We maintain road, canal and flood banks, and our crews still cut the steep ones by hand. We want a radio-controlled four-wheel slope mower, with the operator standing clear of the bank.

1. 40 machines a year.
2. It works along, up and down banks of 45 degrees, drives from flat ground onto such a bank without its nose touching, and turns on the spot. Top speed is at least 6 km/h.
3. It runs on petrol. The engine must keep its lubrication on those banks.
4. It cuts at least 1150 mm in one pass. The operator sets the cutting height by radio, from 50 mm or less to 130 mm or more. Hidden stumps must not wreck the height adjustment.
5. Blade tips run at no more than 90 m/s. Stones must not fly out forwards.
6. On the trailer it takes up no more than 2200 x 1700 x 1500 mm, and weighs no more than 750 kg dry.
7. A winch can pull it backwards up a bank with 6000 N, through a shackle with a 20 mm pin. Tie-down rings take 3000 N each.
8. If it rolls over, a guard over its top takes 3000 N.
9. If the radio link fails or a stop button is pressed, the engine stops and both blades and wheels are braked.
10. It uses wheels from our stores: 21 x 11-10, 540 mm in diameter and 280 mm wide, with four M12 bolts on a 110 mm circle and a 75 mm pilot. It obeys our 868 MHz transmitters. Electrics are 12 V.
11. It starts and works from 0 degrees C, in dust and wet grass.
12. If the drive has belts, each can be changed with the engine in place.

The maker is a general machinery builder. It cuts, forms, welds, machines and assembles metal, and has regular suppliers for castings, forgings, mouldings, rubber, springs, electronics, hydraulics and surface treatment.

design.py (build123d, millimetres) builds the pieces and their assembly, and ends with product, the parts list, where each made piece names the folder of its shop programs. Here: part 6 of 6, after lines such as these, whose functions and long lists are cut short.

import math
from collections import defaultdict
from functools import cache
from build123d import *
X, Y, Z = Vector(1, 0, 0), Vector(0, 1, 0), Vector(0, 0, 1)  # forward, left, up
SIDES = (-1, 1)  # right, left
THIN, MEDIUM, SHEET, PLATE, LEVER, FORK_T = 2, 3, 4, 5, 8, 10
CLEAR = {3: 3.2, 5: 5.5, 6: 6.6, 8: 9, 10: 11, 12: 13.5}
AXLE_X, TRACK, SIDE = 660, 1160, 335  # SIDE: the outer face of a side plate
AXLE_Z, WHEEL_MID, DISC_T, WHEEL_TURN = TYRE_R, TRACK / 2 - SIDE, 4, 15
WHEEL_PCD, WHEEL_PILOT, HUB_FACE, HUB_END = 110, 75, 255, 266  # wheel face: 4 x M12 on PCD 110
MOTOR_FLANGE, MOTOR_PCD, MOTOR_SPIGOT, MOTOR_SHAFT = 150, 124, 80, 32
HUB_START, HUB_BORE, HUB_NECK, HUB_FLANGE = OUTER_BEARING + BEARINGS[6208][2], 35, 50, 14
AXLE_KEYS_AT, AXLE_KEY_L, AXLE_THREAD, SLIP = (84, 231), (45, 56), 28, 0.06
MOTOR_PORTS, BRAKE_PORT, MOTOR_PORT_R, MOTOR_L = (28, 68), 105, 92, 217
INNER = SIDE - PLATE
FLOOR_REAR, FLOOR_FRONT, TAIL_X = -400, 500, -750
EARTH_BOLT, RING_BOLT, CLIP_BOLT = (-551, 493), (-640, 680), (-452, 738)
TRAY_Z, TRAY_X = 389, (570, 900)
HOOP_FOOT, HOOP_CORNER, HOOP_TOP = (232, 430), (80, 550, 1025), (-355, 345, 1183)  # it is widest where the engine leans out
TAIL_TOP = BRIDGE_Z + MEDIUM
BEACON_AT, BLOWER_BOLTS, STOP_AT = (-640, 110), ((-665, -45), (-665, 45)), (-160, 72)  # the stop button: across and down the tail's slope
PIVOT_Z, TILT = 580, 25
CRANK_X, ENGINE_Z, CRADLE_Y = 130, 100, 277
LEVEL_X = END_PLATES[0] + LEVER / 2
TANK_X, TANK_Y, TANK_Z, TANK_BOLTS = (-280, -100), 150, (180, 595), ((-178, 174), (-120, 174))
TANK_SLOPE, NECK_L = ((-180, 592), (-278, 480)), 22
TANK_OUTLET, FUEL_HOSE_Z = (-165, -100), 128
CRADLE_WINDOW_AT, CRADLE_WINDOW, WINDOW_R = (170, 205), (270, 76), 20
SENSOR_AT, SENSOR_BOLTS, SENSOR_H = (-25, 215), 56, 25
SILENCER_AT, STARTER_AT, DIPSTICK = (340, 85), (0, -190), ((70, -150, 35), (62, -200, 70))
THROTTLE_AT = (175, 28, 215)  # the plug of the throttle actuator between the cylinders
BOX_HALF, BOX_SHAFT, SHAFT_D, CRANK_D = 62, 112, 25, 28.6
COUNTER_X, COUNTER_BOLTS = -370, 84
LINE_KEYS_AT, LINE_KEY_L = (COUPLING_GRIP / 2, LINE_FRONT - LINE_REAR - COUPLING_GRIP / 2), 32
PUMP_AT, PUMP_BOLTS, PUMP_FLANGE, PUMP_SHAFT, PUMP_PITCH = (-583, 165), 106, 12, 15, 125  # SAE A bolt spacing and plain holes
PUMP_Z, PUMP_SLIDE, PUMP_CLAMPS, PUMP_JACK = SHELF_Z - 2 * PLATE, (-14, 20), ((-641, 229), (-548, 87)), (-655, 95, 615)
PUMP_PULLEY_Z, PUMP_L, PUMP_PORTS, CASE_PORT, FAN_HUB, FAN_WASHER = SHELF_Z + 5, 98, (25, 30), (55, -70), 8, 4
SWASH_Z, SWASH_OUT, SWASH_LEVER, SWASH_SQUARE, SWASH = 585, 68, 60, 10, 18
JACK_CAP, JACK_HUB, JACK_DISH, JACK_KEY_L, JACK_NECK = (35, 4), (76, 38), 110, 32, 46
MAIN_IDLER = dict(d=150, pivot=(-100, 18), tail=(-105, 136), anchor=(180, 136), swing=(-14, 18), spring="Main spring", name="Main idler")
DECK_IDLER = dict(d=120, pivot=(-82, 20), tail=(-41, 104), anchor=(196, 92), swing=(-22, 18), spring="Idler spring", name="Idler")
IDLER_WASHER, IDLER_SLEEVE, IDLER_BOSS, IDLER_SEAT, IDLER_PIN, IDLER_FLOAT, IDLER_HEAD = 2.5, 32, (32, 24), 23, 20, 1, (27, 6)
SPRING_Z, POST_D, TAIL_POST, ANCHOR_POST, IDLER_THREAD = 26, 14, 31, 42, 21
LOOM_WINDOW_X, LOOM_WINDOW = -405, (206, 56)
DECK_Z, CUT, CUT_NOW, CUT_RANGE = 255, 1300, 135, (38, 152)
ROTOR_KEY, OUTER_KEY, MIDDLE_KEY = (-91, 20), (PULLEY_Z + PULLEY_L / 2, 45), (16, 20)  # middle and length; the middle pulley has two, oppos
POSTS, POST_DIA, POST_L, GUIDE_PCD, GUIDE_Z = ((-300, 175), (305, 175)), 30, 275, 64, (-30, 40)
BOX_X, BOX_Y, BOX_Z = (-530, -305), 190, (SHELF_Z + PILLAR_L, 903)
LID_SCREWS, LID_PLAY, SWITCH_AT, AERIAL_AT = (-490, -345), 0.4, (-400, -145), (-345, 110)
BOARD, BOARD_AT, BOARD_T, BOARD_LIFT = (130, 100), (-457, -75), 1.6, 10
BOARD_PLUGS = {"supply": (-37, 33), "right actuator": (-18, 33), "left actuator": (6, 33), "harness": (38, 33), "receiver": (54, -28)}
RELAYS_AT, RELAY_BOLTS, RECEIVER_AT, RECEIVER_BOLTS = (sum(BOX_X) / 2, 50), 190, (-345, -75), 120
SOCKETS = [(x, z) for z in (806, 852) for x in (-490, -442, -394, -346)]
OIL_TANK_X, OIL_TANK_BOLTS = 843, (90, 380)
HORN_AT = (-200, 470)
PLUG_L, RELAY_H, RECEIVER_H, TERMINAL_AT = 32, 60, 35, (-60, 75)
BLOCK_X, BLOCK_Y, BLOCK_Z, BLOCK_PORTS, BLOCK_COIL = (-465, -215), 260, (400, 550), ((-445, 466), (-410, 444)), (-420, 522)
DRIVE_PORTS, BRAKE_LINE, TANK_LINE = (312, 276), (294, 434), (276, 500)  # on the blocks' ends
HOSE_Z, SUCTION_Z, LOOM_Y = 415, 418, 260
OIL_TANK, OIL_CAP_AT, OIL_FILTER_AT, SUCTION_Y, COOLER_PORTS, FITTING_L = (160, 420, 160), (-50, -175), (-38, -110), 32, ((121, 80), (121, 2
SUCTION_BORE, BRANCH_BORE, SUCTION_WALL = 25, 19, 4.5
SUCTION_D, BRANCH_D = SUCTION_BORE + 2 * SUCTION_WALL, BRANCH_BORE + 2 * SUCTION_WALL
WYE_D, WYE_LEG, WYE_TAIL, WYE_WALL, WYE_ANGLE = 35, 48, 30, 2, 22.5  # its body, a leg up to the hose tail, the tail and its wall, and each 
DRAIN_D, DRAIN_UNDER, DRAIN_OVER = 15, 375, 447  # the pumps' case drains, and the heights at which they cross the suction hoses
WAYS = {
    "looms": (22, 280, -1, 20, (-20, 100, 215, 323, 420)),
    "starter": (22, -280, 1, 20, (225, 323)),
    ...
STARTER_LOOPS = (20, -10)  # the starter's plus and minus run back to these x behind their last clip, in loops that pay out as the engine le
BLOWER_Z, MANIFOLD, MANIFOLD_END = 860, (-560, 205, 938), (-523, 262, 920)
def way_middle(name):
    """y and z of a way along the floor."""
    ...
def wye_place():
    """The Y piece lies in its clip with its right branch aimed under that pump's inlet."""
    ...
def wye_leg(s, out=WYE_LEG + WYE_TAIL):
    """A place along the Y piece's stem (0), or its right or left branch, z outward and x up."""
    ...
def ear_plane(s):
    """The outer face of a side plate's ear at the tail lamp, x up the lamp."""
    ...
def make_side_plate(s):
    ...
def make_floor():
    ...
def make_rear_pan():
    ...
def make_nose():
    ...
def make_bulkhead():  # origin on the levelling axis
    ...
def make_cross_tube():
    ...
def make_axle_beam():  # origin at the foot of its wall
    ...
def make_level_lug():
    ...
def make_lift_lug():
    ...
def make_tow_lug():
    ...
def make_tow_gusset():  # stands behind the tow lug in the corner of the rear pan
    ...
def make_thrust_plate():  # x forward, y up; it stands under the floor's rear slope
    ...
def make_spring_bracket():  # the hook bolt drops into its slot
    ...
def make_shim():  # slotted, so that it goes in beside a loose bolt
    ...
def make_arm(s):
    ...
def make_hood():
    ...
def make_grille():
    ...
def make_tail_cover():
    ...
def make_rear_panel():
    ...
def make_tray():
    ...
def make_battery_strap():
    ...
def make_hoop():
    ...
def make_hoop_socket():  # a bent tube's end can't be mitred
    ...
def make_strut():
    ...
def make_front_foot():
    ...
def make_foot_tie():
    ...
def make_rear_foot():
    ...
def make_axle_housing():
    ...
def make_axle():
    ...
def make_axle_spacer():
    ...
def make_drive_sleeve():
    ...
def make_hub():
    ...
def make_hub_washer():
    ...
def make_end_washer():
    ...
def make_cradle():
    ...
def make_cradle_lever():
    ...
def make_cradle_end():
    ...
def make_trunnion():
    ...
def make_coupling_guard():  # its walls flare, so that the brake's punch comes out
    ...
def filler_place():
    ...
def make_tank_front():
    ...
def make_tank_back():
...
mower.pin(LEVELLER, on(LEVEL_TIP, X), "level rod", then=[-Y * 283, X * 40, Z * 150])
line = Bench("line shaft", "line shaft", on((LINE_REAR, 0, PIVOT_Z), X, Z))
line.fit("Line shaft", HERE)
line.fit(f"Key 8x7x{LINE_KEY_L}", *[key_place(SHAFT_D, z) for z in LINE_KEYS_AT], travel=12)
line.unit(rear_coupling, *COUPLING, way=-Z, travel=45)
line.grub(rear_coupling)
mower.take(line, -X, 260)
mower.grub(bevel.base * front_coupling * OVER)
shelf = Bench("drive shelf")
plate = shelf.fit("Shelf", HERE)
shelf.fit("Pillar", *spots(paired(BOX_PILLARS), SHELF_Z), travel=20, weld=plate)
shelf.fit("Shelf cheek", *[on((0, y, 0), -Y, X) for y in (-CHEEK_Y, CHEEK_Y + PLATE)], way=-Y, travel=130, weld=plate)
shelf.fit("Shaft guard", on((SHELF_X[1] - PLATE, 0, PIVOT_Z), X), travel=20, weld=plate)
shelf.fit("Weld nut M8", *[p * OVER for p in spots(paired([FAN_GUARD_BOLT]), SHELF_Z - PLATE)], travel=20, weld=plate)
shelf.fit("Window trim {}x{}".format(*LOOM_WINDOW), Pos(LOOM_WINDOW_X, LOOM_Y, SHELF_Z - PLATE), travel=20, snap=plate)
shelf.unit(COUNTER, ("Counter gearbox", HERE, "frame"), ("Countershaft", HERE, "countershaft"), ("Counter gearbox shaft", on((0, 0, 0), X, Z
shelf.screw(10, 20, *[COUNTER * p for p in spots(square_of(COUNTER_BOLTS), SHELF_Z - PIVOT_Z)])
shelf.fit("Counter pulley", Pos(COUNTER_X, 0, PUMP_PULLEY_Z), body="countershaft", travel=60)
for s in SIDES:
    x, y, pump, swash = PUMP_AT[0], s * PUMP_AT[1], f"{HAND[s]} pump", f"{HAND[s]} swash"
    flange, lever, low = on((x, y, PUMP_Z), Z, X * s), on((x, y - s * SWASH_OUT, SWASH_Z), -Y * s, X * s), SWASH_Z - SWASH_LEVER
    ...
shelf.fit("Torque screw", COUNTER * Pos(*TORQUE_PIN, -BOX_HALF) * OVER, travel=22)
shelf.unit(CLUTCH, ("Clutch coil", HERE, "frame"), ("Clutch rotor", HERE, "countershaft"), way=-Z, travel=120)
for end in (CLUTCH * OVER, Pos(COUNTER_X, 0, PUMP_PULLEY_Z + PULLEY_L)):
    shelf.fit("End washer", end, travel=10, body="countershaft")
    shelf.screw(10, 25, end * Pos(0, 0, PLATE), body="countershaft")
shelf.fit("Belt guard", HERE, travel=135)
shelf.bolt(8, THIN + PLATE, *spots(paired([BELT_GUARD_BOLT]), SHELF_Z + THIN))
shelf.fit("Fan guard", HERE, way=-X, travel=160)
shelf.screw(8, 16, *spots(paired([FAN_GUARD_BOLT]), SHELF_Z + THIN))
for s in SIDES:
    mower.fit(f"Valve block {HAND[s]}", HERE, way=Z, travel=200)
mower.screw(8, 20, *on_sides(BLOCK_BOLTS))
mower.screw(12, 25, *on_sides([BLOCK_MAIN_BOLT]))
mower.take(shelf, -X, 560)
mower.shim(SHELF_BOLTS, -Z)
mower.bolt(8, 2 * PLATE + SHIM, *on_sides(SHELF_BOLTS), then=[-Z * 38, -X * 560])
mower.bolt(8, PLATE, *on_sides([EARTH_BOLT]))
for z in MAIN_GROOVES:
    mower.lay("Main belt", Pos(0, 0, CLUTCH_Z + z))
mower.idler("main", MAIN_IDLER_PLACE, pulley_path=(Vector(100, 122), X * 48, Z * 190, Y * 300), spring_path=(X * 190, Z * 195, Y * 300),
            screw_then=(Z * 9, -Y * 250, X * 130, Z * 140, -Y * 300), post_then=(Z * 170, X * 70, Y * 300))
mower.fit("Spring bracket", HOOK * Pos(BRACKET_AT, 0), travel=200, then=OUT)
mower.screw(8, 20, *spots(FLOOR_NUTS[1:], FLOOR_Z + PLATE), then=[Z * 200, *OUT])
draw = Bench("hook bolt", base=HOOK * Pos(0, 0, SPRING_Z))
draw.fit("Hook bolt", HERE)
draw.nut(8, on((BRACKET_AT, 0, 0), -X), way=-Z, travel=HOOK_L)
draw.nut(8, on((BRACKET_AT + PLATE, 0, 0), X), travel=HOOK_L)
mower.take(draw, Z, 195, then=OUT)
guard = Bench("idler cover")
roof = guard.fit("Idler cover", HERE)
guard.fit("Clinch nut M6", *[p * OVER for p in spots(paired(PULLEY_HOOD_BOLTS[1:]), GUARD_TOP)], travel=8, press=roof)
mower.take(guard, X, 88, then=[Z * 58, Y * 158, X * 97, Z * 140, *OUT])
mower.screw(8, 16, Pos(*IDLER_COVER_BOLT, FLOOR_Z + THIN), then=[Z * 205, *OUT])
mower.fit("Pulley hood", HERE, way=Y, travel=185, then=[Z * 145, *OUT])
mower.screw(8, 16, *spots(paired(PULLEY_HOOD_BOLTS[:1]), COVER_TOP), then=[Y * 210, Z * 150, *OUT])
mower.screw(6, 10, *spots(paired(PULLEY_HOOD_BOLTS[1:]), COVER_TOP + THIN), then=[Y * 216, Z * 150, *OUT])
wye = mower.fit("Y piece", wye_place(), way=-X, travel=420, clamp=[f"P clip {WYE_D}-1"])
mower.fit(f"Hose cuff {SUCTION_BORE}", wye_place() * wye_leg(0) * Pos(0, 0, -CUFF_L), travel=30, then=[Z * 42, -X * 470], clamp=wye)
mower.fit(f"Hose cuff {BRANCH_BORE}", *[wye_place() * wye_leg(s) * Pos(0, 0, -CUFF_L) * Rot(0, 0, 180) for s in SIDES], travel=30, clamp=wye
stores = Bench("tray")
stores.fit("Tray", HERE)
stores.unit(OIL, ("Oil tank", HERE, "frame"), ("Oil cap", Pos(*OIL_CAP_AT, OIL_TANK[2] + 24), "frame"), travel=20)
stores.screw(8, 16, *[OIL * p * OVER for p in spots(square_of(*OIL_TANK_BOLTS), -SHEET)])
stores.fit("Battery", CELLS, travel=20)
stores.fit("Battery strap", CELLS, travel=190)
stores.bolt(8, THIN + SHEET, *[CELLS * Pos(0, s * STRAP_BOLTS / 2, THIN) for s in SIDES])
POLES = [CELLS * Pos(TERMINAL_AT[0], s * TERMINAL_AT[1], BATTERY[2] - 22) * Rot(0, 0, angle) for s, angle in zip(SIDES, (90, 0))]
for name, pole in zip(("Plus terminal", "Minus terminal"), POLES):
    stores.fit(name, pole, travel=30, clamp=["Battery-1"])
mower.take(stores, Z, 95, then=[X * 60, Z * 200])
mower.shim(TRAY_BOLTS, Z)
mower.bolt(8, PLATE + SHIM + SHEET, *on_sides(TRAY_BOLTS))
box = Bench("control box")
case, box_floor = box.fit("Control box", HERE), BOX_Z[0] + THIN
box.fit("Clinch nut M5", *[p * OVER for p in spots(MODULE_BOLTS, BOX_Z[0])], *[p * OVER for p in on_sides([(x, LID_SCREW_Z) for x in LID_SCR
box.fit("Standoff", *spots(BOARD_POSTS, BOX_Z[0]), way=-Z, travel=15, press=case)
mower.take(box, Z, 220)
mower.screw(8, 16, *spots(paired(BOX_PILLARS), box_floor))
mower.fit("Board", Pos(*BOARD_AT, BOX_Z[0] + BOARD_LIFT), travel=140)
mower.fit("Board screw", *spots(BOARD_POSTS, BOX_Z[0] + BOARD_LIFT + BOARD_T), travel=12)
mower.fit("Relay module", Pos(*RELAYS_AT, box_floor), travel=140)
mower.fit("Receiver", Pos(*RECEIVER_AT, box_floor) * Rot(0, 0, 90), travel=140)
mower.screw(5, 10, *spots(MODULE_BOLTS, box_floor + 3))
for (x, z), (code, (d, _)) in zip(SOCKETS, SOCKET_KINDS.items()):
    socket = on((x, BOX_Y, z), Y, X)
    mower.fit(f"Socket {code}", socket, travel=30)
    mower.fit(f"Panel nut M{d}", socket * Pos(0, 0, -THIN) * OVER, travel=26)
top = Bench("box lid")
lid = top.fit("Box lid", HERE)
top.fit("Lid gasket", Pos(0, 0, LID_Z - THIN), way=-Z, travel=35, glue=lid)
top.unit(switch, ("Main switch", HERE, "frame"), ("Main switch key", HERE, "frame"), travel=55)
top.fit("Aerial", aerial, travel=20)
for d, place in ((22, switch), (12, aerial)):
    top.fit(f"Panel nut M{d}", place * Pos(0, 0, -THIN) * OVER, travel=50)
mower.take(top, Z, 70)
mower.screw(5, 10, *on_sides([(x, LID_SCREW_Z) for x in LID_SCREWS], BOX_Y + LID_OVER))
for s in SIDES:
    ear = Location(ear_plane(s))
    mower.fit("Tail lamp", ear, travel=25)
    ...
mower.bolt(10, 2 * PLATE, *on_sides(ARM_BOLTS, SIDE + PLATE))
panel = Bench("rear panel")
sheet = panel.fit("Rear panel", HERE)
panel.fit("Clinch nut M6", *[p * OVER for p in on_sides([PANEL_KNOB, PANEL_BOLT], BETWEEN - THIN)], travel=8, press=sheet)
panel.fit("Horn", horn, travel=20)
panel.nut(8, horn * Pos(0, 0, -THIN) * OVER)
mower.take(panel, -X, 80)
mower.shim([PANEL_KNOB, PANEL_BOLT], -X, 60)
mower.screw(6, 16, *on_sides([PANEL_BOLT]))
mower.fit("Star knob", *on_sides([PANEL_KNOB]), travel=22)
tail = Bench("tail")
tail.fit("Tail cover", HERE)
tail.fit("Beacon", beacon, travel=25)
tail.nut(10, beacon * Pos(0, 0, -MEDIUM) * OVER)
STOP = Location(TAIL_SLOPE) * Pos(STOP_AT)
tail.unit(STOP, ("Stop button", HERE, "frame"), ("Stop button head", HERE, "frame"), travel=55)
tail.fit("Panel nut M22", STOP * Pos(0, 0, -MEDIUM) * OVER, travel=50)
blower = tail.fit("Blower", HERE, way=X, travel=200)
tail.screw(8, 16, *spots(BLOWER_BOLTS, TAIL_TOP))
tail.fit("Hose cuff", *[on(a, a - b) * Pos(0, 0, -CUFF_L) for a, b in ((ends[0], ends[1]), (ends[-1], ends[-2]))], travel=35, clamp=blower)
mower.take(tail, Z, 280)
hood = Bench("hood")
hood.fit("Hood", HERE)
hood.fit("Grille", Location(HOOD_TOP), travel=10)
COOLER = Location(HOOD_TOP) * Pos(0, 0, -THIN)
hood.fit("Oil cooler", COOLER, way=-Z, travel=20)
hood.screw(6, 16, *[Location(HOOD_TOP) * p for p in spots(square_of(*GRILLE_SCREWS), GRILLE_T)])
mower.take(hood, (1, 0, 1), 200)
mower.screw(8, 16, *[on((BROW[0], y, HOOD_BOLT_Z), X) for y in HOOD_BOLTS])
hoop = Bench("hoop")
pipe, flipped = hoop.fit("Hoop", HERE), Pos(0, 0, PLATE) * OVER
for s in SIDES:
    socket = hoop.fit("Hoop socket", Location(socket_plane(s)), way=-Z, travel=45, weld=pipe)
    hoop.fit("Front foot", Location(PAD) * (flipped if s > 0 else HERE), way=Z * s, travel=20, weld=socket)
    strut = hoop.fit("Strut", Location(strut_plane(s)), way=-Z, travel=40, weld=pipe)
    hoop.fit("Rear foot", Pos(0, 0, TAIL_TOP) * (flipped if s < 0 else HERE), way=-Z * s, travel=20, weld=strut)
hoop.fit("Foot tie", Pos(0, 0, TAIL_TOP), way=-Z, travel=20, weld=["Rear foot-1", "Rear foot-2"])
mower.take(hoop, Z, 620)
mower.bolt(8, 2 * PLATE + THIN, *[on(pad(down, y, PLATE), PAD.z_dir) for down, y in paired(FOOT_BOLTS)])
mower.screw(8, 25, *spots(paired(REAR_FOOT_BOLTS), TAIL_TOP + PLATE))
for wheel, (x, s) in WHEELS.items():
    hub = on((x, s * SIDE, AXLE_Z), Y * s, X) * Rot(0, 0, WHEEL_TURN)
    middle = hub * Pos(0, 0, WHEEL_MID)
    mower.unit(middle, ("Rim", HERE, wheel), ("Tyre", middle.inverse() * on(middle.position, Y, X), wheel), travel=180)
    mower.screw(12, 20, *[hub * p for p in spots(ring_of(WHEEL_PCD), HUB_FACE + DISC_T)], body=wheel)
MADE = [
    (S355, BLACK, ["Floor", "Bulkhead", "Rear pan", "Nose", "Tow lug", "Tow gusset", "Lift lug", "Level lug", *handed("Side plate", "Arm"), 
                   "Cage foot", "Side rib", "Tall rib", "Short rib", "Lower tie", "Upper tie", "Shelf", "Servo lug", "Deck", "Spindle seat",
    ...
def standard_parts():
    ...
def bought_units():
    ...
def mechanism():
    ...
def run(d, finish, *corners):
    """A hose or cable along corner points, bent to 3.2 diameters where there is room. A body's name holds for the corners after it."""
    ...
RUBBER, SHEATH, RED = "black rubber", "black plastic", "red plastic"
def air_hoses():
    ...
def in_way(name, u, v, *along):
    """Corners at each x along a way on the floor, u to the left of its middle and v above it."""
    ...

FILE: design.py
def oil_hoses():
    port, pump_z, tank_x = MOTOR_PORT_R / math.sqrt(2), PUMP_Z - PUMP_L - FITTING_L, OIL_TANK_X - OIL_TANK[0] / 2 - FITTING_L
    cooler = lambda k, out=0: (COOLER * Pos(*COOLER_PORTS[k], -34 - FITTING_L - out)).position
    for s in SIDES:
        slant = lambda end, inset, z: (end * (AXLE_X + AXLE_Z - z), s * (INNER - inset), z)
        back, ahead, drive = BLOCK_X[0] - FITTING_L, BLOCK_X[1] + FITTING_L, f"{HAND[s]} drive"
        for y, inset, v, leaves in zip(DRIVE_PORTS, MOTOR_PORTS, (7.5, -7.5), (440, 410)):
            yield run(15, RUBBER, (back, s * y, HOSE_Z), (slant(-1, 0, HOSE_Z)[0], s * y, HOSE_Z), slant(-1, inset, AXLE_Z + port))
            stack = in_way(drive, 0, v, -90, leaves)
            yield run(15, RUBBER, (ahead, s * y, HOSE_Z), (ahead + 16, s * y, HOSE_Z), *stack, (490, s * (INNER - inset), stack[0][2]), slant(1, inset, stack[0][2]), slant(1, inset, AXLE_Z + port))
        y, z = BRAKE_LINE
        yield run(6, RUBBER, (back, s * y, z), (-503, s * y, z), slant(-1, BRAKE_PORT, 405), slant(-1, BRAKE_PORT, AXLE_Z + port))
        yield run(6, RUBBER, (ahead, s * y, z), (-130, s * y, z), *in_way(drive, -s * 9, 0, -80, 400), (460, s * 268, 400), (500, s * (INNER - BRAKE_PORT), 400), slant(1, BRAKE_PORT, 400), slant(1, BRAKE_PORT, AXLE_Z + port))
        (y, z), x, case = TANK_LINE, PUMP_AT[0], PUMP_Z + CASE_PORT[1]
        yield run(10, RUBBER, (back, s * y, z), (x, s * y, z), (x, s * y, case), (x, s * (PUMP_AT[1] + CASE_PORT[0] + FITTING_L), case))
        (front, rear), (inner, outer) = (PUMP_AT[0] + k * PUMP_PORTS[0] for k in (1, -1)), (s * (PUMP_AT[1] + k * PUMP_PORTS[1]) for k in SIDES)
        for x, (port_x, z) in zip((front, rear), BLOCK_PORTS):
            yield run(17, RUBBER, (x, inner, pump_z), (x, inner, z), (port_x, inner, z), (port_x, s * (BLOCK_Y - FITTING_L), z))
        # The pumps stand half a turn apart, so the left has its inlet in front and the right behind
        (inlet, outlet), wye = (front, rear)[::s], wye_place()
        aim = (wye * wye_leg(s, (wye.position.X - inlet) / math.cos(math.radians(WYE_ANGLE)))).position
        yield run(BRANCH_D, RUBBER, (inlet, outer, pump_z), (inlet, outer, aim.Z), *[aim] * (s > 0), (wye * wye_leg(s)).position)
        # The case drains lie one above the other beside the suction hose; the left one passes under the right branch, and both over the hose at the front
        lane, rise = lambda *along: in_way("tank", -15.8, -s * DRAIN_D / 2, POSTS[0][0], *along), cooler(s < 0, 160)
        if s > 0:
            drain = [(outlet, outer, DRAIN_UNDER), (outlet, -175, DRAIN_UNDER), (-490, -175, DRAIN_UNDER), (-410, -165, 406), *lane(526), (526, -45, DRAIN_OVER), (526, 45, DRAIN_OVER), (526, 150, HOSE_Z)]
        else:
            drain = [(outlet, outer, 420), (-480, outer, 420), *lane(472), (544, -140, DRAIN_OVER), (544, 90, DRAIN_OVER)]
        yield run(DRAIN_D, RUBBER, (outlet, outer, pump_z), *drain, (rise.X, *drain[-1][1:]), rise, cooler(s < 0))
    stem, lane = (wye_place() * wye_leg(0)).position, in_way("tank", (WAYS["tank"][0] - SUCTION_D) / 2, 0, 420, -285)
    yield run(SUCTION_D, RUBBER, (tank_x, SUCTION_Y, SUCTION_Z), (565, SUCTION_Y, SUCTION_Z), *lane, stem + X * 12, stem)
    top = Vector(OIL_TANK_X + OIL_FILTER_AT[0], OIL_FILTER_AT[1], TRAY_Z + OIL_TANK[2] + 36 + FITTING_L)
    yield run(15, RUBBER, cooler(2), cooler(2, 48), top + Z * 30, top)
    (x, y), z = TANK_OUTLET, PIVOT_Z + FUEL_HOSE_Z
    yield run(9, RUBBER, "cradle", (x, y, PIVOT_Z + TANK_Z[0] - 21), (x, y, z), (-60, y, z), (-60, y, z + 90), (28, y, z + 90))

# Rails: 12 V from the 44 Ah battery, charged by the engine's alternator at 50 A; 60 A main fuse in the plus clamp; 5 V 0.5 A from the board for sensors.
# Mowing takes 19 A, 24 on average with a turn a minute, and 43 while it levels and steers at once.
# Main switch and stop button lie in series in the feed of the board, and so of the receiver, of both bridges and of all relay coils.
# The receiver's safety relay lies in the coils' feed behind the board: without a radio link every relay drops.
# Socket 1: horn 3 A (relay), tail lamps.          Socket 5: blower 3.3 A (clutch relay), beacon, stop button.
# Socket 2: pump actuators 3 A each (the board's two bridges, whose plugs have different keys) and their potentiometers.
# Socket 6: clutch 7 A (relay), both unloading valves 1.2 A each (relay). Without current the clutch brakes the blades, and each valve
# joins its pump's two lines and vents its brake hoses through the pump's case to the tank, so the wheels are braked at any swash angle.
# Socket 3: oil cooler 3 A (ignition relay, own thermostat).
# Socket 7: levelling actuator 18 A and lift actuator 10 A (two relays each) on the four large pins, and their potentiometers.
# Socket 4: supply, one 100 A pin a pole. Sockets 1 to 8 have the key codes A to H, so no plug fits another's place.
# Socket 8: ignition, fuel valve, starter and choke solenoids (relays), throttle actuator (ignition relay, pulses from the board), oil switch, inclinometer.
# The starter has its own pair of cables from the battery, ahead of the fuse; the alternator feeds back through them.
def cables():
    def plug(k, down_to=600):
        x, z = SOCKETS[k - 1]
        aside = 22 * (k > 4)
        return [(x, BOX_Y + PLUG_L, z), (x, LOOM_Y, z), (x + aside, LOOM_Y, z - 75), (x + aside, LOOM_Y, down_to)]

    def along(socket, k, end):
        """From a socket over the valve block, and on one of the four places in the looms' P clips."""
        x, u, v = ((-203, -4.5, -4), (-203, 4.5, -4), (-193, -3.5, 4.5), (-193, 3.5, 4.5))[k]
        y, z = LOOM_Y - 4 + u, way_middle("looms")[1] + v
        return [*plug(socket, 566), (x, y, 566), (x, y, z), (-115, y, z), *in_way("looms", u, v, -45, end)]

    def upward(k):
        x, z = SOCKETS[k - 1]
        return [(x, BOX_Y + PLUG_L, z), (x, LOOM_Y - 15, z)]

    def motor_end(name, *lead):
        place = at[actuators[name][3][0].rpartition("-")[0]][int(actuators[name][3][0][-1]) - 1]
        size = actuators[name][2]
        end = size["throat"] + size["motor"] + size["can"]
        return [*lead, f"{name} actuator", *[(place * Pos(size["motor"], 0, end + out)).position for out in (24, 0)]]

    plus, minus = ((pole * Pos(-34, 0, 15)).position for pole in POLES)
    lamp = lambda s: [ear_plane(s).from_local_coords((0, 0, z)) for z in (-30, 0)]
    coil = lambda s: [(BLOCK_COIL[0], s * y, BLOCK_COIL[1]) for y in (BLOCK_Y - 50, BLOCK_Y - 24)]
    floor, inside = BOX_Z[0] + THIN, BOX_Y - 22
    plugs = {name: Vector(*BOARD_AT, BOX_Z[0] + BOARD_LIFT + BOARD_T) + Vector(p) for name, p in BOARD_PLUGS.items()}
    starter = Vector(CRANK_X + STARTER_AT[0] + 52, STARTER_AT[1] - 36, PIVOT_Z + ENGINE_Z + 130)
    throttle, across_pivot = (PIVOT * ENGINE * Pos(THROTTLE_AT)).position, [(-190, 315, 575), (-110, 315, 536), (10, 310, 536), "cradle"]
    return [
        *air_hoses(), *oil_hoses(),
        run(9, RED, *along(4, 1, 556), (556, 215, 420), (556, 170, 470), (556, -292, 470), (plus.X - 6, -292, 505), (plus.X - 6, -292, plus.Z), plus - X * 6),
        run(9, SHEATH, *along(4, 0, 506), (506, 215, 420), (506, 160, 490), (506, minus.Y + 6, 490), (506, minus.Y + 6, minus.Z), minus + Y * 6),
        run(10, RED, plus + X * 6, (plus.X + 6, -304, plus.Z), (plus.X + 6, -304, 470), (520, -285, 450), *in_way("starter", -5, 0, 490, STARTER_LOOPS[0]), "cradle", (215, -220, 660), (215, -220, 715), (205, starter.Y - 45, 760), starter - Y * 45, starter),
        run(10, SHEATH, minus - Y * 6, (530, minus.Y - 6, minus.Z), (530, -235, 450), *in_way("starter", 5, 0, 490, STARTER_LOOPS[1]), "cradle", (60, -205, 660), (60, -205, 745), (60, -124, 745)),
        run(8, SHEATH, *plug(4, 575), (-500, 300, 575), (-551, 290, 540), (-551, 290, EARTH_BOLT[1]), (EARTH_BOLT[0], INNER - 11, EARTH_BOLT[1])),
        run(8, SHEATH, *plug(8, 580), (-262, 200, 570), (-262, 110, 528), (-262, -110, 528), (-262, -230, 572), (-190, -315, 575), (-120, -315, 536), (20, -310, 530), "cradle", (85, -225, 620), (85, -225, 770), (85, -134, 770)),
        run(6, SHEATH, *plug(8, 578), *across_pivot, (70, 215, 620), (70, 215, 695), (SENSOR_AT[0] + 19, SENSOR_AT[1], 697)),
        run(6, SHEATH, *plug(8, 578), *across_pivot, (78, 205, 620), (78, 205, throttle.Z), (190, 165, throttle.Z), (throttle.X, 70, throttle.Z), throttle),
        run(7, SHEATH, *motor_end("level", *plug(7, 566), (-190, 300, 560), (-104, 300, 532), (-104, 65, 532), (LEVEL_X, 65, 532))),
        run(7, SHEATH, *motor_end("lift", *along(7, 2, 530), (530, 215, 438), (558, 118, 438), (558, 110, 360), (546, 44, 340))[:-2], (531, 21, 332)),
        run(6, SHEATH, *along(3, 3, 580), (650, 258, 440), (740, 190, 640), *[(COOLER * Pos(u, 0, -66)).position for u in (170, 42)]),
        *[run(6, SHEATH, *motor_end(f"{HAND[s]} swash", *plug(2, 565), (-490, 150, 556), (-505, 40, 556), (-540, s * 45, 499))) for s in SIDES],
        run(6, SHEATH, *plug(6, 570), (-470, 130, 556), (-470, 0, 556), (-470, 0, 486), (COUNTER_X - 70, 0, 486)),
        run(6, SHEATH, *plug(6, 575), (BLOCK_COIL[0], BLOCK_Y - 50, 560), *coil(1)),
        run(6, SHEATH, *plug(6, 570), (-479, 200, 556), (-479, -200, 556), *coil(-1)),
        run(6, SHEATH, *plug(1, 580), (-700, 250, 500), (-680, HORN_AT[0], HORN_AT[1]), (TAIL_X + THIN + 44, *HORN_AT)),
        run(5, SHEATH, *upward(1), (-600, 245, 830), *lamp(1)),
        run(5, SHEATH, *upward(1), (-600, 235, 762), (-620, -235, 762), *lamp(-1)),
        run(7, SHEATH, *upward(5), (-590, 235, 852), (-590, 120, BLOWER_Z), (-590, 38, BLOWER_Z)),
        run(5, SHEATH, *upward(5), (-610, 235, 880), (*BEACON_AT, 900), (*BEACON_AT, TAIL_TOP - 18)),
        run(6, RED, *upward(5), (-590, 240, 800), (-700, 200, 764), (-745, -110, 745), *[(STOP * Pos(0, 0, z)).position for z in (-80, -47)]),
        *[run(7, SHEATH, (x, RELAYS_AT[1] + 45, floor + 30 + 15 * (z > 830)), (x, inside - 30, floor + 30 + 15 * (z > 830)) if z < 830 else (x, inside - 45, floor + 45), *[(x, inside - 20, z)] * (z > 830), (x, inside, z)) for x, z in SOCKETS],
        *[run(d, SHEATH, (plugs[name].X, RELAYS_AT[1] - 45, floor + 45), (plugs[name].X, plugs[name].Y, floor + 45), plugs[name]) for name, d in (("supply", 6), ("right actuator", 5), ("left actuator", 5), ("harness", 8))],
        run(4, SHEATH, (RECEIVER_AT[0] - 32, plugs["receiver"].Y, floor + 30), (plugs["receiver"].X, plugs["receiver"].Y, floor + 30), plugs["receiver"]),
        run(5, RED, (*SWITCH_AT, LID_Z - 47), (*SWITCH_AT, floor + 55), (SWITCH_AT[0], RELAYS_AT[1] - 45, floor + 55)),
        run(4, RED, (RECEIVER_AT[0], RECEIVER_AT[1] + 50, floor + 25), (RECEIVER_AT[0], RELAYS_AT[1] - 45, floor + 25)),
        run(3, SHEATH, (*AERIAL_AT, LID_Z - 10), (*AERIAL_AT, LID_Z - 45), (*RECEIVER_AT, LID_Z - 45), (*RECEIVER_AT, floor + RECEIVER_H)),
    ]


if __name__ == "__main__":
    assembly = Compound(children=[
        *[place * make_floor() for place in at["Floor"]],  # Floor
        *[place * make_bulkhead() for place in at["Bulkhead"]],  # Bulkhead
        *[place * make_cross_tube() for place in at["Cross tube"]],  # Cross tube
        *[place * make_rear_pan() for place in at["Rear pan"]],  # Rear pan
        *[place * make_nose() for place in at["Nose"]],  # Nose
        *[place * make_weld_nut(8) for place in at["Weld nut M8"]],  # Weld nut M8
        *[place * make_tow_lug() for place in at["Tow lug"]],  # Tow lug
        *[place * make_tow_gusset() for place in at["Tow gusset"]],  # Tow gusset
        *[place * make_lift_lug() for place in at["Lift lug"]],  # Lift lug
        *[place * make_axle_beam() for place in at["Axle beam"]],  # Axle beam
        *[place * make_side_plate(-1) for place in at["Side plate right"]],  # Side plate right
        *[place * make_side_plate(1) for place in at["Side plate left"]],  # Side plate left
        *[place * make_level_lug() for place in at["Level lug"]],  # Level lug
        *[place * make_thrust_plate() for place in at["Thrust plate"]],  # Thrust plate
        *[place * make_edge_trim() for place in at["Edge trim"]],  # Edge trim
        *[place * make_p_clip(22) for place in at["P clip 22"]],  # P clip 22
        *[place * make_p_clip(30) for place in at["P clip 30"]],  # P clip 30
        *[place * make_p_clip(35) for place in at["P clip 35"]],  # P clip 35
        *[place * make_p_clip(50) for place in at["P clip 50"]],  # P clip 50
        *[place * make_washer(6.4, 12, 20) for place in at["Clip spacer 20"]],  # Clip spacer 20
        *[place * make_bolt(6, 35) for place in at["Bolt M6x35"]],  # Bolt M6x35
        *[place * make_bolt(6, 16) for place in at["Bolt M6x16"]],  # Bolt M6x16
        *[place * make_nut(6) for place in at["Nut M6"]],  # Nut M6
        *[place * make_axle() for place in at["Axle"]],  # Axle
        *[place * make_key(MOTOR_SHAFT, AXLE_KEY_L[0]) for place in at["Key 10x8x45"]],  # Key 10x8x45
        *[place * make_outer_ring(6008) for place in at["Bearing 6008 outer"]],  # Bearing 6008 outer
        *[place * make_inner_ring(6008) for place in at["Bearing 6008 inner"]],  # Bearing 6008 inner
        *[place * make_axle_spacer() for place in at["Axle spacer"]],  # Axle spacer
        *[place * make_outer_ring(6208) for place in at["Bearing 6208 outer"]],  # Bearing 6208 outer
        *[place * make_inner_ring(6208) for place in at["Bearing 6208 inner"]],  # Bearing 6208 inner
        *[place * make_key(HUB_BORE, AXLE_KEY_L[1]) for place in at["Key 10x8x56"]],  # Key 10x8x56
        *[place * make_axle_housing() for place in at["Axle housing"]],  # Axle housing
        *[place * make_circlip(80) for place in at["Circlip 80"]],  # Circlip 80
        *[place * make_axle_seal() for place in at["Axle seal"]],  # Axle seal
        *[place * make_drive_sleeve() for place in at["Drive sleeve"]],  # Drive sleeve

        *[place * make_wheel_motor() for place in at["Wheel motor"]],  # Wheel motor
        *[place * make_motor_shaft() for place in at["Wheel motor shaft"]],  # Wheel motor shaft
        *[place * make_bolt(10, 30) for place in at["Bolt M10x30"]],  # Bolt M10x30
        *[place * make_hub() for place in at["Hub"]],  # Hub
        *[place * make_hub_washer() for place in at["Hub washer"]],  # Hub washer
        *[place * make_bolt(12, 30) for place in at["Bolt M12x30"]],  # Bolt M12x30
        *[place * make_guide() for place in at["Guide"]],  # Guide
        *[place * make_bush(30, 34) for place in at["Bush 30"]],  # Bush 30
        *[place * make_bolt(6, 12) for place in at["Bolt M6x12"]],  # Bolt M6x12
        *[place * make_floor_housing() for place in at["Floor housing"]],  # Floor housing
        *[place * make_bolt(8, 16) for place in at["Bolt M8x16"]],  # Bolt M8x16
        *[place * make_outer_ring(6210) for place in at["Bearing 6210 outer"]],  # Bearing 6210 outer
        *[place * make_inner_ring(6210) for place in at["Bearing 6210 inner"]],  # Bearing 6210 inner
        *[place * make_circlip(90) for place in at["Circlip 90"]],  # Circlip 90
        *[place * make_floor_sleeve() for place in at["Floor sleeve"]],  # Floor sleeve
        *[place * make_key(50, JACK_KEY_L) for place in at["Key 14x9x32"]],  # Key 14x9x32
        *[place * make_floor_pulley() for place in at["Floor pulley"]],  # Floor pulley
        *[place * make_floor_spacer() for place in at["Floor spacer"]],  # Floor spacer
        *[place * make_outer_ring(6010) for place in at["Bearing 6010 outer"]],  # Bearing 6010 outer
        *[place * make_inner_ring(6010) for place in at["Bearing 6010 inner"]],  # Bearing 6010 inner
        *[place * make_circlip(50) for place in at["Circlip 50"]],  # Circlip 50
        *[place * make_sleeve_cap() for place in at["Sleeve cap"]],  # Sleeve cap
        *[place * make_belt_tunnel() for place in at["Belt tunnel"]],  # Belt tunnel
        *[place * make_belt_fence() for place in at["Belt fence"]],  # Belt fence
        *[place * make_shaft_nut() for place in at["Shaft nut"]],  # Shaft nut
        *[place * make_spring_bracket() for place in at["Spring bracket"]],  # Spring bracket
        *[place * make_hook_bolt() for place in at["Hook bolt"]],  # Hook bolt
        *[place * make_bolt(6, 10) for place in at["Bolt M6x10"]],  # Bolt M6x10
        *[place * make_idler_cover() for place in at["Idler cover"]],  # Idler cover
        *[place * make_pulley_hood() for place in at["Pulley hood"]],  # Pulley hood
        *[place * make_washer(10.5, 30, IDLER_WASHER) for place in at["Thrust washer"]],  # Thrust washer
        *[place * make_idler_arm() for place in at["Idler arm"]],  # Idler arm
        *[place * make_main_idler_arm() for place in at["Main idler arm"]],  # Main idler arm
        *[place * make_idler_boss() for place in at["Idler boss"]],  # Idler boss
        *[place * make_idler_pin() for place in at["Idler pin"]],  # Idler pin
        *[place * make_shoulder_screw(10, 10) for place in at["Shoulder screw 10x10"]],  # Shoulder screw 10x10
        *[place * make_nut(8) for place in at["Nut M8"]],  # Nut M8
        *[place * make_spring_post(TAIL_POST) for place in at["Spring post 31"]],  # Spring post 31
        *[place * make_spring_post(ANCHOR_POST) for place in at["Spring post 42"]],  # Spring post 42
        *[place * make_spring("Main spring") for place in at["Main spring"]],  # Main spring
        *[place * make_spring("Idler spring") for place in at["Idler spring"]],  # Idler spring
        *[place * make_bolt(8, 60) for place in at["Bolt M8x60"]],  # Bolt M8x60
        *[place * make_bolt(6, 20) for place in at["Bolt M6x20"]],  # Bolt M6x20
        *[place * make_bolt(8, 45) for place in at["Bolt M8x45"]],  # Bolt M8x45
        *[place * make_idler_pulley(DECK_IDLER["d"]) for place in at["Idler pulley"]],  # Idler pulley
        *[place * make_idler_pulley(MAIN_IDLER["d"]) for place in at["Main idler pulley"]],  # Main idler pulley
        *[place * make_idler_sleeve() for place in at["Idler sleeve"]],  # Idler sleeve
        *[place * make_idler_sleeve() for place in at["Main idler sleeve"]],  # Main idler sleeve
        *[place * make_bolt(8, 40) for place in at["Bolt M8x40"]],  # Bolt M8x40
        *[place * make_lift_tube() for place in at["Lift tube"]],  # Lift tube
        *[place * make_lift_arm() for place in at["Lift arm"]],  # Lift arm
        *[place * make_tie_crank() for place in at["Tie crank"]],  # Tie crank
        *[place * make_bush(20, 23) for place in at["Bush 20"]],  # Bush 20
        *[place * make_lift_axle() for place in at["Lift axle"]],  # Lift axle
        *[place * make_shim() for place in at["Shim"]],  # Shim
        *[place * make_bolt(10, 25) for place in at["Bolt M10x25"]],  # Bolt M10x25
        *[place * make_push_crank() for place in at["Push crank"]],  # Push crank
        *[place * make_float_link() for place in at["Float link"]],  # Float link
        *[place * make_tie_bar() for place in at["Tie bar"]],  # Tie bar
        *[place * make_bolt(8, 30) for place in at["Bolt M8x30"]],  # Bolt M8x30
        *[place * make_jam_nut() for place in at["Jam nut M8"]],  # Jam nut M8
        *[place * make_ram() for place in at["Large actuator"]],  # Large actuator
        *[place * make_ram_rod() for place in at["Large actuator rod"]],  # Large actuator rod
        *[place * make_leveller() for place in at["Level actuator"]],  # Level actuator
        *[place * make_leveller_rod() for place in at["Level actuator rod"]],  # Level actuator rod
        *[place * make_shoulder_screw(10, 30) for place in at["Shoulder screw 10x30"]],  # Shoulder screw 10x30
        *[place * make_lock_nut(8) for place in at["Lock nut M8"]],  # Lock nut M8
        *[place * make_deck() for place in at["Deck"]],  # Deck
        *[place * make_spindle_seat() for place in at["Spindle seat"]],  # Spindle seat
        *[place * make_post_seat() for place in at["Post seat"]],  # Post seat
        *[place * make_wear_bar() for place in at["Wear bar"]],  # Wear bar
        *[place * make_corner_gusset() for place in at["Corner gusset"]],  # Corner gusset
        *[place * make_rear_flap() for place in at["Rear flap"]],  # Rear flap
        *[place * make_flap_strip() for place in at["Flap strip"]],  # Flap strip
        *[place * make_cover_pillar() for place in at["Cover pillar"]],  # Cover pillar
        *[place * make_deck_lug() for place in at["Deck lug"]],  # Deck lug
        *[place * make_deck_rib() for place in at["Deck rib"]],  # Deck rib
        *[place * make_thrust_lug() for place in at["Thrust lug"]],  # Thrust lug
        *[place * make_slide_block() for place in at["Slide block"]],  # Slide block
        *[place * make_chain_lug() for place in at["Chain lug"]],  # Chain lug
        *[place * make_threaded_rod(590) for place in at["Chain rod 590"]],  # Chain rod 590
        *[place * make_chain() for place in at["Chain"]],  # Chain
        *[place * make_threaded_rod(245) for place in at["Chain rod 245"]],  # Chain rod 245
        *[place * make_guide_post() for place in at["Guide post"]],  # Guide post
        *[place * make_spindle_housing() for place in at["Spindle housing"]],  # Spindle housing
        *[place * make_bolt(8, 20) for place in at["Bolt M8x20"]],  # Bolt M8x20
        *[place * make_grease_nipple() for place in at["Grease nipple"]],  # Grease nipple
        *[place * make_outer_ring(6305) for place in at["Bearing 6305 outer"]],  # Bearing 6305 outer
        *[place * make_inner_ring(6305) for place in at["Bearing 6305 inner"]],  # Bearing 6305 inner
        *[place * make_circlip(62) for place in at["Circlip 62"]],  # Circlip 62
        *[place * make_spindle_spacer() for place in at["Spindle spacer"]],  # Spindle spacer
        *[place * make_outer_ring(6205) for place in at["Bearing 6205 outer"]],  # Bearing 6205 outer
        *[place * make_inner_ring(6205) for place in at["Bearing 6205 inner"]],  # Bearing 6205 inner
        *[place * make_outer_spindle() for place in at["Outer spindle"]],  # Outer spindle
        *[place * make_key(SHAFT_D, ROTOR_KEY[1]) for place in at["Key 8x7x20"]],  # Key 8x7x20
        *[place * make_key(SHAFT_D, OUTER_KEY[1]) for place in at["Key 8x7x45"]],  # Key 8x7x45
        *[place * make_outer_pulley() for place in at["Outer pulley"]],  # Outer pulley
        *[place * make_rotor_hub() for place in at["Rotor hub"]],  # Rotor hub
        *[place * make_carrier_bar() for place in at["Carrier bar"]],  # Carrier bar
        *[place * make_blade() for place in at["Blade"]],  # Blade
        *[place * make_blade_bush() for place in at["Blade bush"]],  # Blade bush
        *[place * make_blade_screw() for place in at["Blade screw"]],  # Blade screw
        *[place * make_lock_nut(12) for place in at["Lock nut M12"]],  # Lock nut M12
        *[place * make_end_washer() for place in at["End washer"]],  # End washer
        *[place * make_middle_spindle() for place in at["Middle spindle"]],  # Middle spindle
        *[place * make_middle_pulley() for place in at["Middle pulley"]],  # Middle pulley
        *[place * make_deck_belt() for place in at["Deck belt"]],  # Deck belt
        *[place * make_quill() for place in at["Quill"]],  # Quill
        *[place * make_quill_keeper() for place in at["Quill keeper"]],  # Quill keeper
        *[place * make_bellows() for place in at["Bellows"]],  # Bellows
        *[place * make_bellows_ring() for place in at["Bellows ring"]],  # Bellows ring
        *[place * make_belt_cover(-1) for place in at["Belt cover right"]],  # Belt cover right
        *[place * make_belt_cover(1) for place in at["Belt cover left"]],  # Belt cover left
        *[place * make_dome_wall() for place in at["Dome wall"]],  # Dome wall
        *[place * make_dome_lid() for place in at["Dome lid"]],  # Dome lid
        *[place * make_hose_spigot() for place in at["Hose spigot"]],  # Hose spigot
        *[place * make_hose_cuff() for place in at["Hose cuff"]],  # Hose cuff
        *[place * make_hanger() for place in at["Hanger"]],  # Hanger
        *[place * make_cradle() for place in at["Cradle"]],  # Cradle
        *[place * make_cradle_lever() for place in at["Cradle lever"]],  # Cradle lever
        *[place * make_cradle_end() for place in at["Cradle end"]],  # Cradle end
        *[place * make_window_trim(*CRADLE_WINDOW) for place in at["Window trim 270x76"]],  # Window trim 270x76
        *[place * make_trunnion() for place in at["Trunnion"]],  # Trunnion

        *[place * make_bearing_housing() for place in at["Pivot bearing"]],  # Pivot bearing
        *[place * make_bearing_insert() for place in at["Pivot bearing insert"]],  # Pivot bearing insert
        *[place * make_grub_screw() for place in at["Grub screw"]],  # Grub screw
        *[place * make_buffer() for place in at["Buffer"]],  # Buffer
        *[place * make_engine_block() for place in at["Engine block"]],  # Engine block
        *[place * make_shroud() for place in at["Engine shroud"]],  # Engine shroud
        *[place * make_air_cleaner() for place in at["Air cleaner"]],  # Air cleaner
        *[place * make_silencer() for place in at["Silencer"]],  # Silencer
        *[place * make_crankshaft() for place in at["Crankshaft"]],  # Crankshaft
        *[place * make_valve_cover() for place in at["Valve cover"]],  # Valve cover
        *[place * make_dipstick_cap() for place in at["Dipstick cap"]],  # Dipstick cap
        *[place * make_engine_gearbox() for place in at["Engine gearbox"]],  # Engine gearbox
        *[place * make_gearbox_sleeve() for place in at["Engine gearbox sleeve"]],  # Engine gearbox sleeve
        *[place * make_gearbox_shaft() for place in at["Engine gearbox shaft"]],  # Engine gearbox shaft
        *[place * make_coupling_hub() for place in at["Coupling hub"]],  # Coupling hub
        *[place * make_coupling_spider() for place in at["Coupling spider"]],  # Coupling spider
        *[place * make_coupling_guard() for place in at["Coupling guard"]],  # Coupling guard
        *[place * make_bolt(10, 35) for place in at["Bolt M10x35"]],  # Bolt M10x35
        *[place * make_inclinometer() for place in at["Inclinometer"]],  # Inclinometer
        *[place * make_bolt(5, 16) for place in at["Bolt M5x16"]],  # Bolt M5x16
        *[place * make_nut(5) for place in at["Nut M5"]],  # Nut M5
        *[place * make_tank_front() for place in at["Tank front"]],  # Tank front
        *[place * make_filler_neck() for place in at["Filler neck"]],  # Filler neck
        *[place * make_tank_back() for place in at["Tank back"]],  # Tank back
        *[place * make_hose_tail() for place in at["Hose tail"]],  # Hose tail
        *[place * make_tank_side(-1) for place in at["Tank side right"]],  # Tank side right
        *[place * make_pillar() for place in at["Pillar"]],  # Pillar
        *[place * make_tank_side(1) for place in at["Tank side left"]],  # Tank side left
        *[place * make_grommet() for place in at["Grommet"]],  # Grommet
        *[place * make_fuel_cap() for place in at["Fuel cap"]],  # Fuel cap
        *[place * make_shield(-1) for place in at["Shield right"]],  # Shield right
        *[place * make_shield(1) for place in at["Shield left"]],  # Shield left
        *[place * make_cage_foot() for place in at["Cage foot"]],  # Cage foot
        *[place * make_side_rib() for place in at["Side rib"]],  # Side rib
        *[place * make_tall_rib() for place in at["Tall rib"]],  # Tall rib
        *[place * make_short_rib() for place in at["Short rib"]],  # Short rib
        *[place * make_lower_tie() for place in at["Lower tie"]],  # Lower tie
        *[place * make_upper_tie() for place in at["Upper tie"]],  # Upper tie
        *[place * make_bolt(12, 35) for place in at["Bolt M12x35"]],  # Bolt M12x35
        *[place * make_nut(12) for place in at["Nut M12"]],  # Nut M12
        *[place * make_line_shaft() for place in at["Line shaft"]],  # Line shaft
        *[place * make_key(SHAFT_D, LINE_KEY_L) for place in at["Key 8x7x32"]],  # Key 8x7x32
        *[place * make_shelf() for place in at["Shelf"]],  # Shelf
        *[place * make_shelf_cheek() for place in at["Shelf cheek"]],  # Shelf cheek
        *[place * make_shaft_guard() for place in at["Shaft guard"]],  # Shaft guard
        *[place * make_pump_plate(-1) for place in at["Pump plate right"]],  # Pump plate right
        *[place * make_pump_plate(1) for place in at["Pump plate left"]],  # Pump plate left
        *[place * make_servo_lug() for place in at["Servo lug"]],  # Servo lug
        *[place * make_window_trim(*LOOM_WINDOW) for place in at["Window trim 206x56"]],  # Window trim 206x56
        *[place * make_counter_gearbox() for place in at["Counter gearbox"]],  # Counter gearbox
        *[place * make_countershaft() for place in at["Countershaft"]],  # Countershaft
        *[place * make_gearbox_shaft() for place in at["Counter gearbox shaft"]],  # Counter gearbox shaft
        *[place * make_bolt(10, 16) for place in at["Bolt M10x16"]],  # Bolt M10x16
        *[place * make_bolt(10, 20) for place in at["Bolt M10x20"]],  # Bolt M10x20
        *[place * make_cap_screw(10, 16, 16, 10) for place in at["Torque screw"]],  # Torque screw
        *[place * make_clutch_coil() for place in at["Clutch coil"]],  # Clutch coil
        *[place * make_clutch_rotor() for place in at["Clutch rotor"]],  # Clutch rotor
        *[place * make_counter_pulley() for place in at["Counter pulley"]],  # Counter pulley
        *[place * make_pump() for place in at["Pump"]],  # Pump
        *[place * make_pump_shaft() for place in at["Pump shaft"]],  # Pump shaft
        *[place * make_swash_shaft() for place in at["Swash shaft"]],  # Swash shaft
        *[place * make_pump_pulley() for place in at["Pump pulley"]],  # Pump pulley
        *[place * make_pump_belt() for place in at["Pump belt"]],  # Pump belt
        *[place * make_fan() for place in at["Fan"]],  # Fan
        *[place * make_washer(CLEAR[6], 22, FAN_WASHER) for place in at["Fan washer"]],  # Fan washer
        *[place * make_swash_lever() for place in at["Swash lever"]],  # Swash lever
        *[place * make_servo() for place in at["Small actuator"]],  # Small actuator
        *[place * make_servo_rod() for place in at["Small actuator rod"]],  # Small actuator rod
        *[place * make_shoulder_screw(6, 16) for place in at["Shoulder screw 6x16"]],  # Shoulder screw 6x16
        *[place * make_lock_nut(5) for place in at["Lock nut M5"]],  # Lock nut M5
        *[place * make_belt_guard() for place in at["Belt guard"]],  # Belt guard
        *[place * make_fan_guard() for place in at["Fan guard"]],  # Fan guard
        *[place * make_valve_block(-1) for place in at["Valve block right"]],  # Valve block right
        *[place * make_valve_block(1) for place in at["Valve block left"]],  # Valve block left
        *[place * make_bolt(12, 25) for place in at["Bolt M12x25"]],  # Bolt M12x25
        *[place * make_bolt(8, 25) for place in at["Bolt M8x25"]],  # Bolt M8x25
        *[place * make_main_belt() for place in at["Main belt"]],  # Main belt
        *[place * make_tray() for place in at["Tray"]],  # Tray
        *[place * make_oil_tank() for place in at["Oil tank"]],  # Oil tank
        *[place * make_oil_cap() for place in at["Oil cap"]],  # Oil cap
        *[place * make_y_piece() for place in at["Y piece"]],  # Y piece
        *[place * make_hose_cuff(SUCTION_BORE, SUCTION_D) for place in at["Hose cuff 25"]],  # Hose cuff 25
        *[place * make_hose_cuff(BRANCH_BORE, BRANCH_D) for place in at["Hose cuff 19"]],  # Hose cuff 19
        *[place * make_battery() for place in at["Battery"]],  # Battery
        *[place * make_battery_strap() for place in at["Battery strap"]],  # Battery strap
        *[place * make_terminal() for place in at["Plus terminal"]],  # Plus terminal
        *[place * make_terminal() for place in at["Minus terminal"]],  # Minus terminal
        *[place * make_control_box() for place in at["Control box"]],  # Control box
        *[place * make_clinch_nut(5) for place in at["Clinch nut M5"]],  # Clinch nut M5
        *[place * make_standoff() for place in at["Standoff"]],  # Standoff
        *[place * make_board() for place in at["Board"]],  # Board
        *[place * make_cap_screw(3, 8, 5.5, 3) for place in at["Board screw"]],  # Board screw
        *[place * make_relay_module() for place in at["Relay module"]],  # Relay module
        *[place * make_receiver() for place in at["Receiver"]],  # Receiver
        *[place * make_bolt(5, 10) for place in at["Bolt M5x10"]],  # Bolt M5x10
        *[place * make_socket("A") for place in at["Socket A"]],  # Socket A
        *[place * make_socket("B") for place in at["Socket B"]],  # Socket B
        *[place * make_socket("C") for place in at["Socket C"]],  # Socket C
        *[place * make_socket("D") for place in at["Socket D"]],  # Socket D
        *[place * make_socket("E") for place in at["Socket E"]],  # Socket E
        *[place * make_socket("F") for place in at["Socket F"]],  # Socket F
        *[place * make_socket("G") for place in at["Socket G"]],  # Socket G
        *[place * make_socket("H") for place in at["Socket H"]],  # Socket H
        *[place * make_panel_nut(24) for place in at["Panel nut M24"]],  # Panel nut M24
        *[place * make_panel_nut(36) for place in at["Panel nut M36"]],  # Panel nut M36
        *[place * make_box_lid() for place in at["Box lid"]],  # Box lid
        *[place * make_lid_gasket() for place in at["Lid gasket"]],  # Lid gasket
        *[place * make_switch_body() for place in at["Stop button"]],  # Stop button
        *[place * make_stop_head() for place in at["Stop button head"]],  # Stop button head
        *[place * make_switch_body() for place in at["Main switch"]],  # Main switch
        *[place * make_switch_key() for place in at["Main switch key"]],  # Main switch key
        *[place * make_aerial() for place in at["Aerial"]],  # Aerial
        *[place * make_panel_nut(22) for place in at["Panel nut M22"]],  # Panel nut M22
        *[place * make_panel_nut(12) for place in at["Panel nut M12"]],  # Panel nut M12
        *[place * make_tail_lamp() for place in at["Tail lamp"]],  # Tail lamp
        *[place * make_lashing_ring() for place in at["Lashing ring"]],  # Lashing ring
        *[place * make_nut(10) for place in at["Nut M10"]],  # Nut M10
        *[place * make_hose_clip() for place in at["Hose clip"]],  # Hose clip
        *[place * make_reflector() for place in at["Reflector"]],  # Reflector
        *[place * make_arm(-1) for place in at["Arm right"]],  # Arm right
        *[place * make_arm(1) for place in at["Arm left"]],  # Arm left
        *[place * make_rear_panel() for place in at["Rear panel"]],  # Rear panel
        *[place * make_clinch_nut(6) for place in at["Clinch nut M6"]],  # Clinch nut M6
        *[place * make_horn() for place in at["Horn"]],  # Horn
        *[place * make_star_knob() for place in at["Star knob"]],  # Star knob
        *[place * make_tail_cover() for place in at["Tail cover"]],  # Tail cover
        *[place * make_beacon() for place in at["Beacon"]],  # Beacon
        *[place * make_blower() for place in at["Blower"]],  # Blower
        *[place * make_hood() for place in at["Hood"]],  # Hood
        *[place * make_grille() for place in at["Grille"]],  # Grille
        *[place * make_oil_cooler() for place in at["Oil cooler"]],  # Oil cooler
        *[place * make_hoop() for place in at["Hoop"]],  # Hoop
        *[place * make_hoop_socket() for place in at["Hoop socket"]],  # Hoop socket
        *[place * make_front_foot() for place in at["Front foot"]],  # Front foot
        *[place * make_strut() for place in at["Strut"]],  # Strut
        *[place * make_rear_foot() for place in at["Rear foot"]],  # Rear foot
        *[place * make_foot_tie() for place in at["Foot tie"]],  # Foot tie
        *[place * make_rim() for place in at["Rim"]],  # Rim

        *[place * make_tyre() for place in at["Tyre"]],  # Tyre
        *[place * make_bolt(12, 20) for place in at["Bolt M12x20"]],  # Bolt M12x20
    ])

    product = {
        "name": "Radio-controlled four-wheel slope mower",
        "yearly": 40,
        "pieces": {**{name: {"folder": name.lower().replace(" ", "_"), "material": material, "finish": finish} for material, finish, names in MADE for name in names}, **standard_parts(), **bought_units()},
        "bodies": dict(bodies),
        "joins": joins,
        **mechanism(),
        "rolls": {"along": xyz(X), "wheels": [[name, f"Tyre-{k}"] for k, name in enumerate(WHEELS, 1)]},
        "cables": cables(),
        "order": order,
        "show": [
            {"move": {"crank": 360, "deck": -75}, "seconds": 1.2},
            {"move": {"crank": 1080, "right swash": SWASH, "left swash": SWASH, "roll": 900, "cradle": TILT}, "seconds": 2},
            {"move": {"crank": 1800, "roll": 1800, "cradle": -TILT}, "seconds": 2},
            {"move": {"crank": 2160, "right swash": 0, "left swash": 0, "cradle": 0, "deck": 0}, "seconds": 1.2},
        ],
        "spec": {
            "size": [1995, 1500, 1320],
            "grams": 600000,
            "volts": 12,
            "mates": [[f"Hub-{k}", f"PCD {WHEEL_PCD}"] for k in range(1, 5)],
            "flows": [{"of": "petrol", "bar": 0.05, "in": xyz((PIVOT * filler_place() * Pos(0, 0, NECK_L - 4)).position), "out": [*TANK_OUTLET, PIVOT_Z + TANK_Z[0] - 18], "bore": 4}],
            "loads": [
                {"on": "Tow lug-1", "newtons": 6000, "way": xyz(-X)},  # winched up a bank
                {"on": "Lashing ring-1", "newtons": 3000, "way": [0, -0.5, -0.87]},
                {"on": "Hoop-1", "newtons": 3000, "way": xyz(-Z), "at": [HOOP_TOP[0], 0, HOOP_TOP[2]]},  # half the weight, on its back
                {"joint": "rear right wheel", "newton_metres": 490},
            ],
            "work": [
                {"drive": "lift rod", "by": "motor", "out": "deck", "travel": CUT_RANGE[1] - CUT_RANGE[0], "newtons": 1150, "rated": 3000},
                {"drive": "level rod", "by": "motor", "out": "cradle", "travel": 2 * TILT, "newtons": 333000, "rated": 6000},  # leaning the wrong way on a 45 degree bank, against the engine's torque
            ],
        },
    }
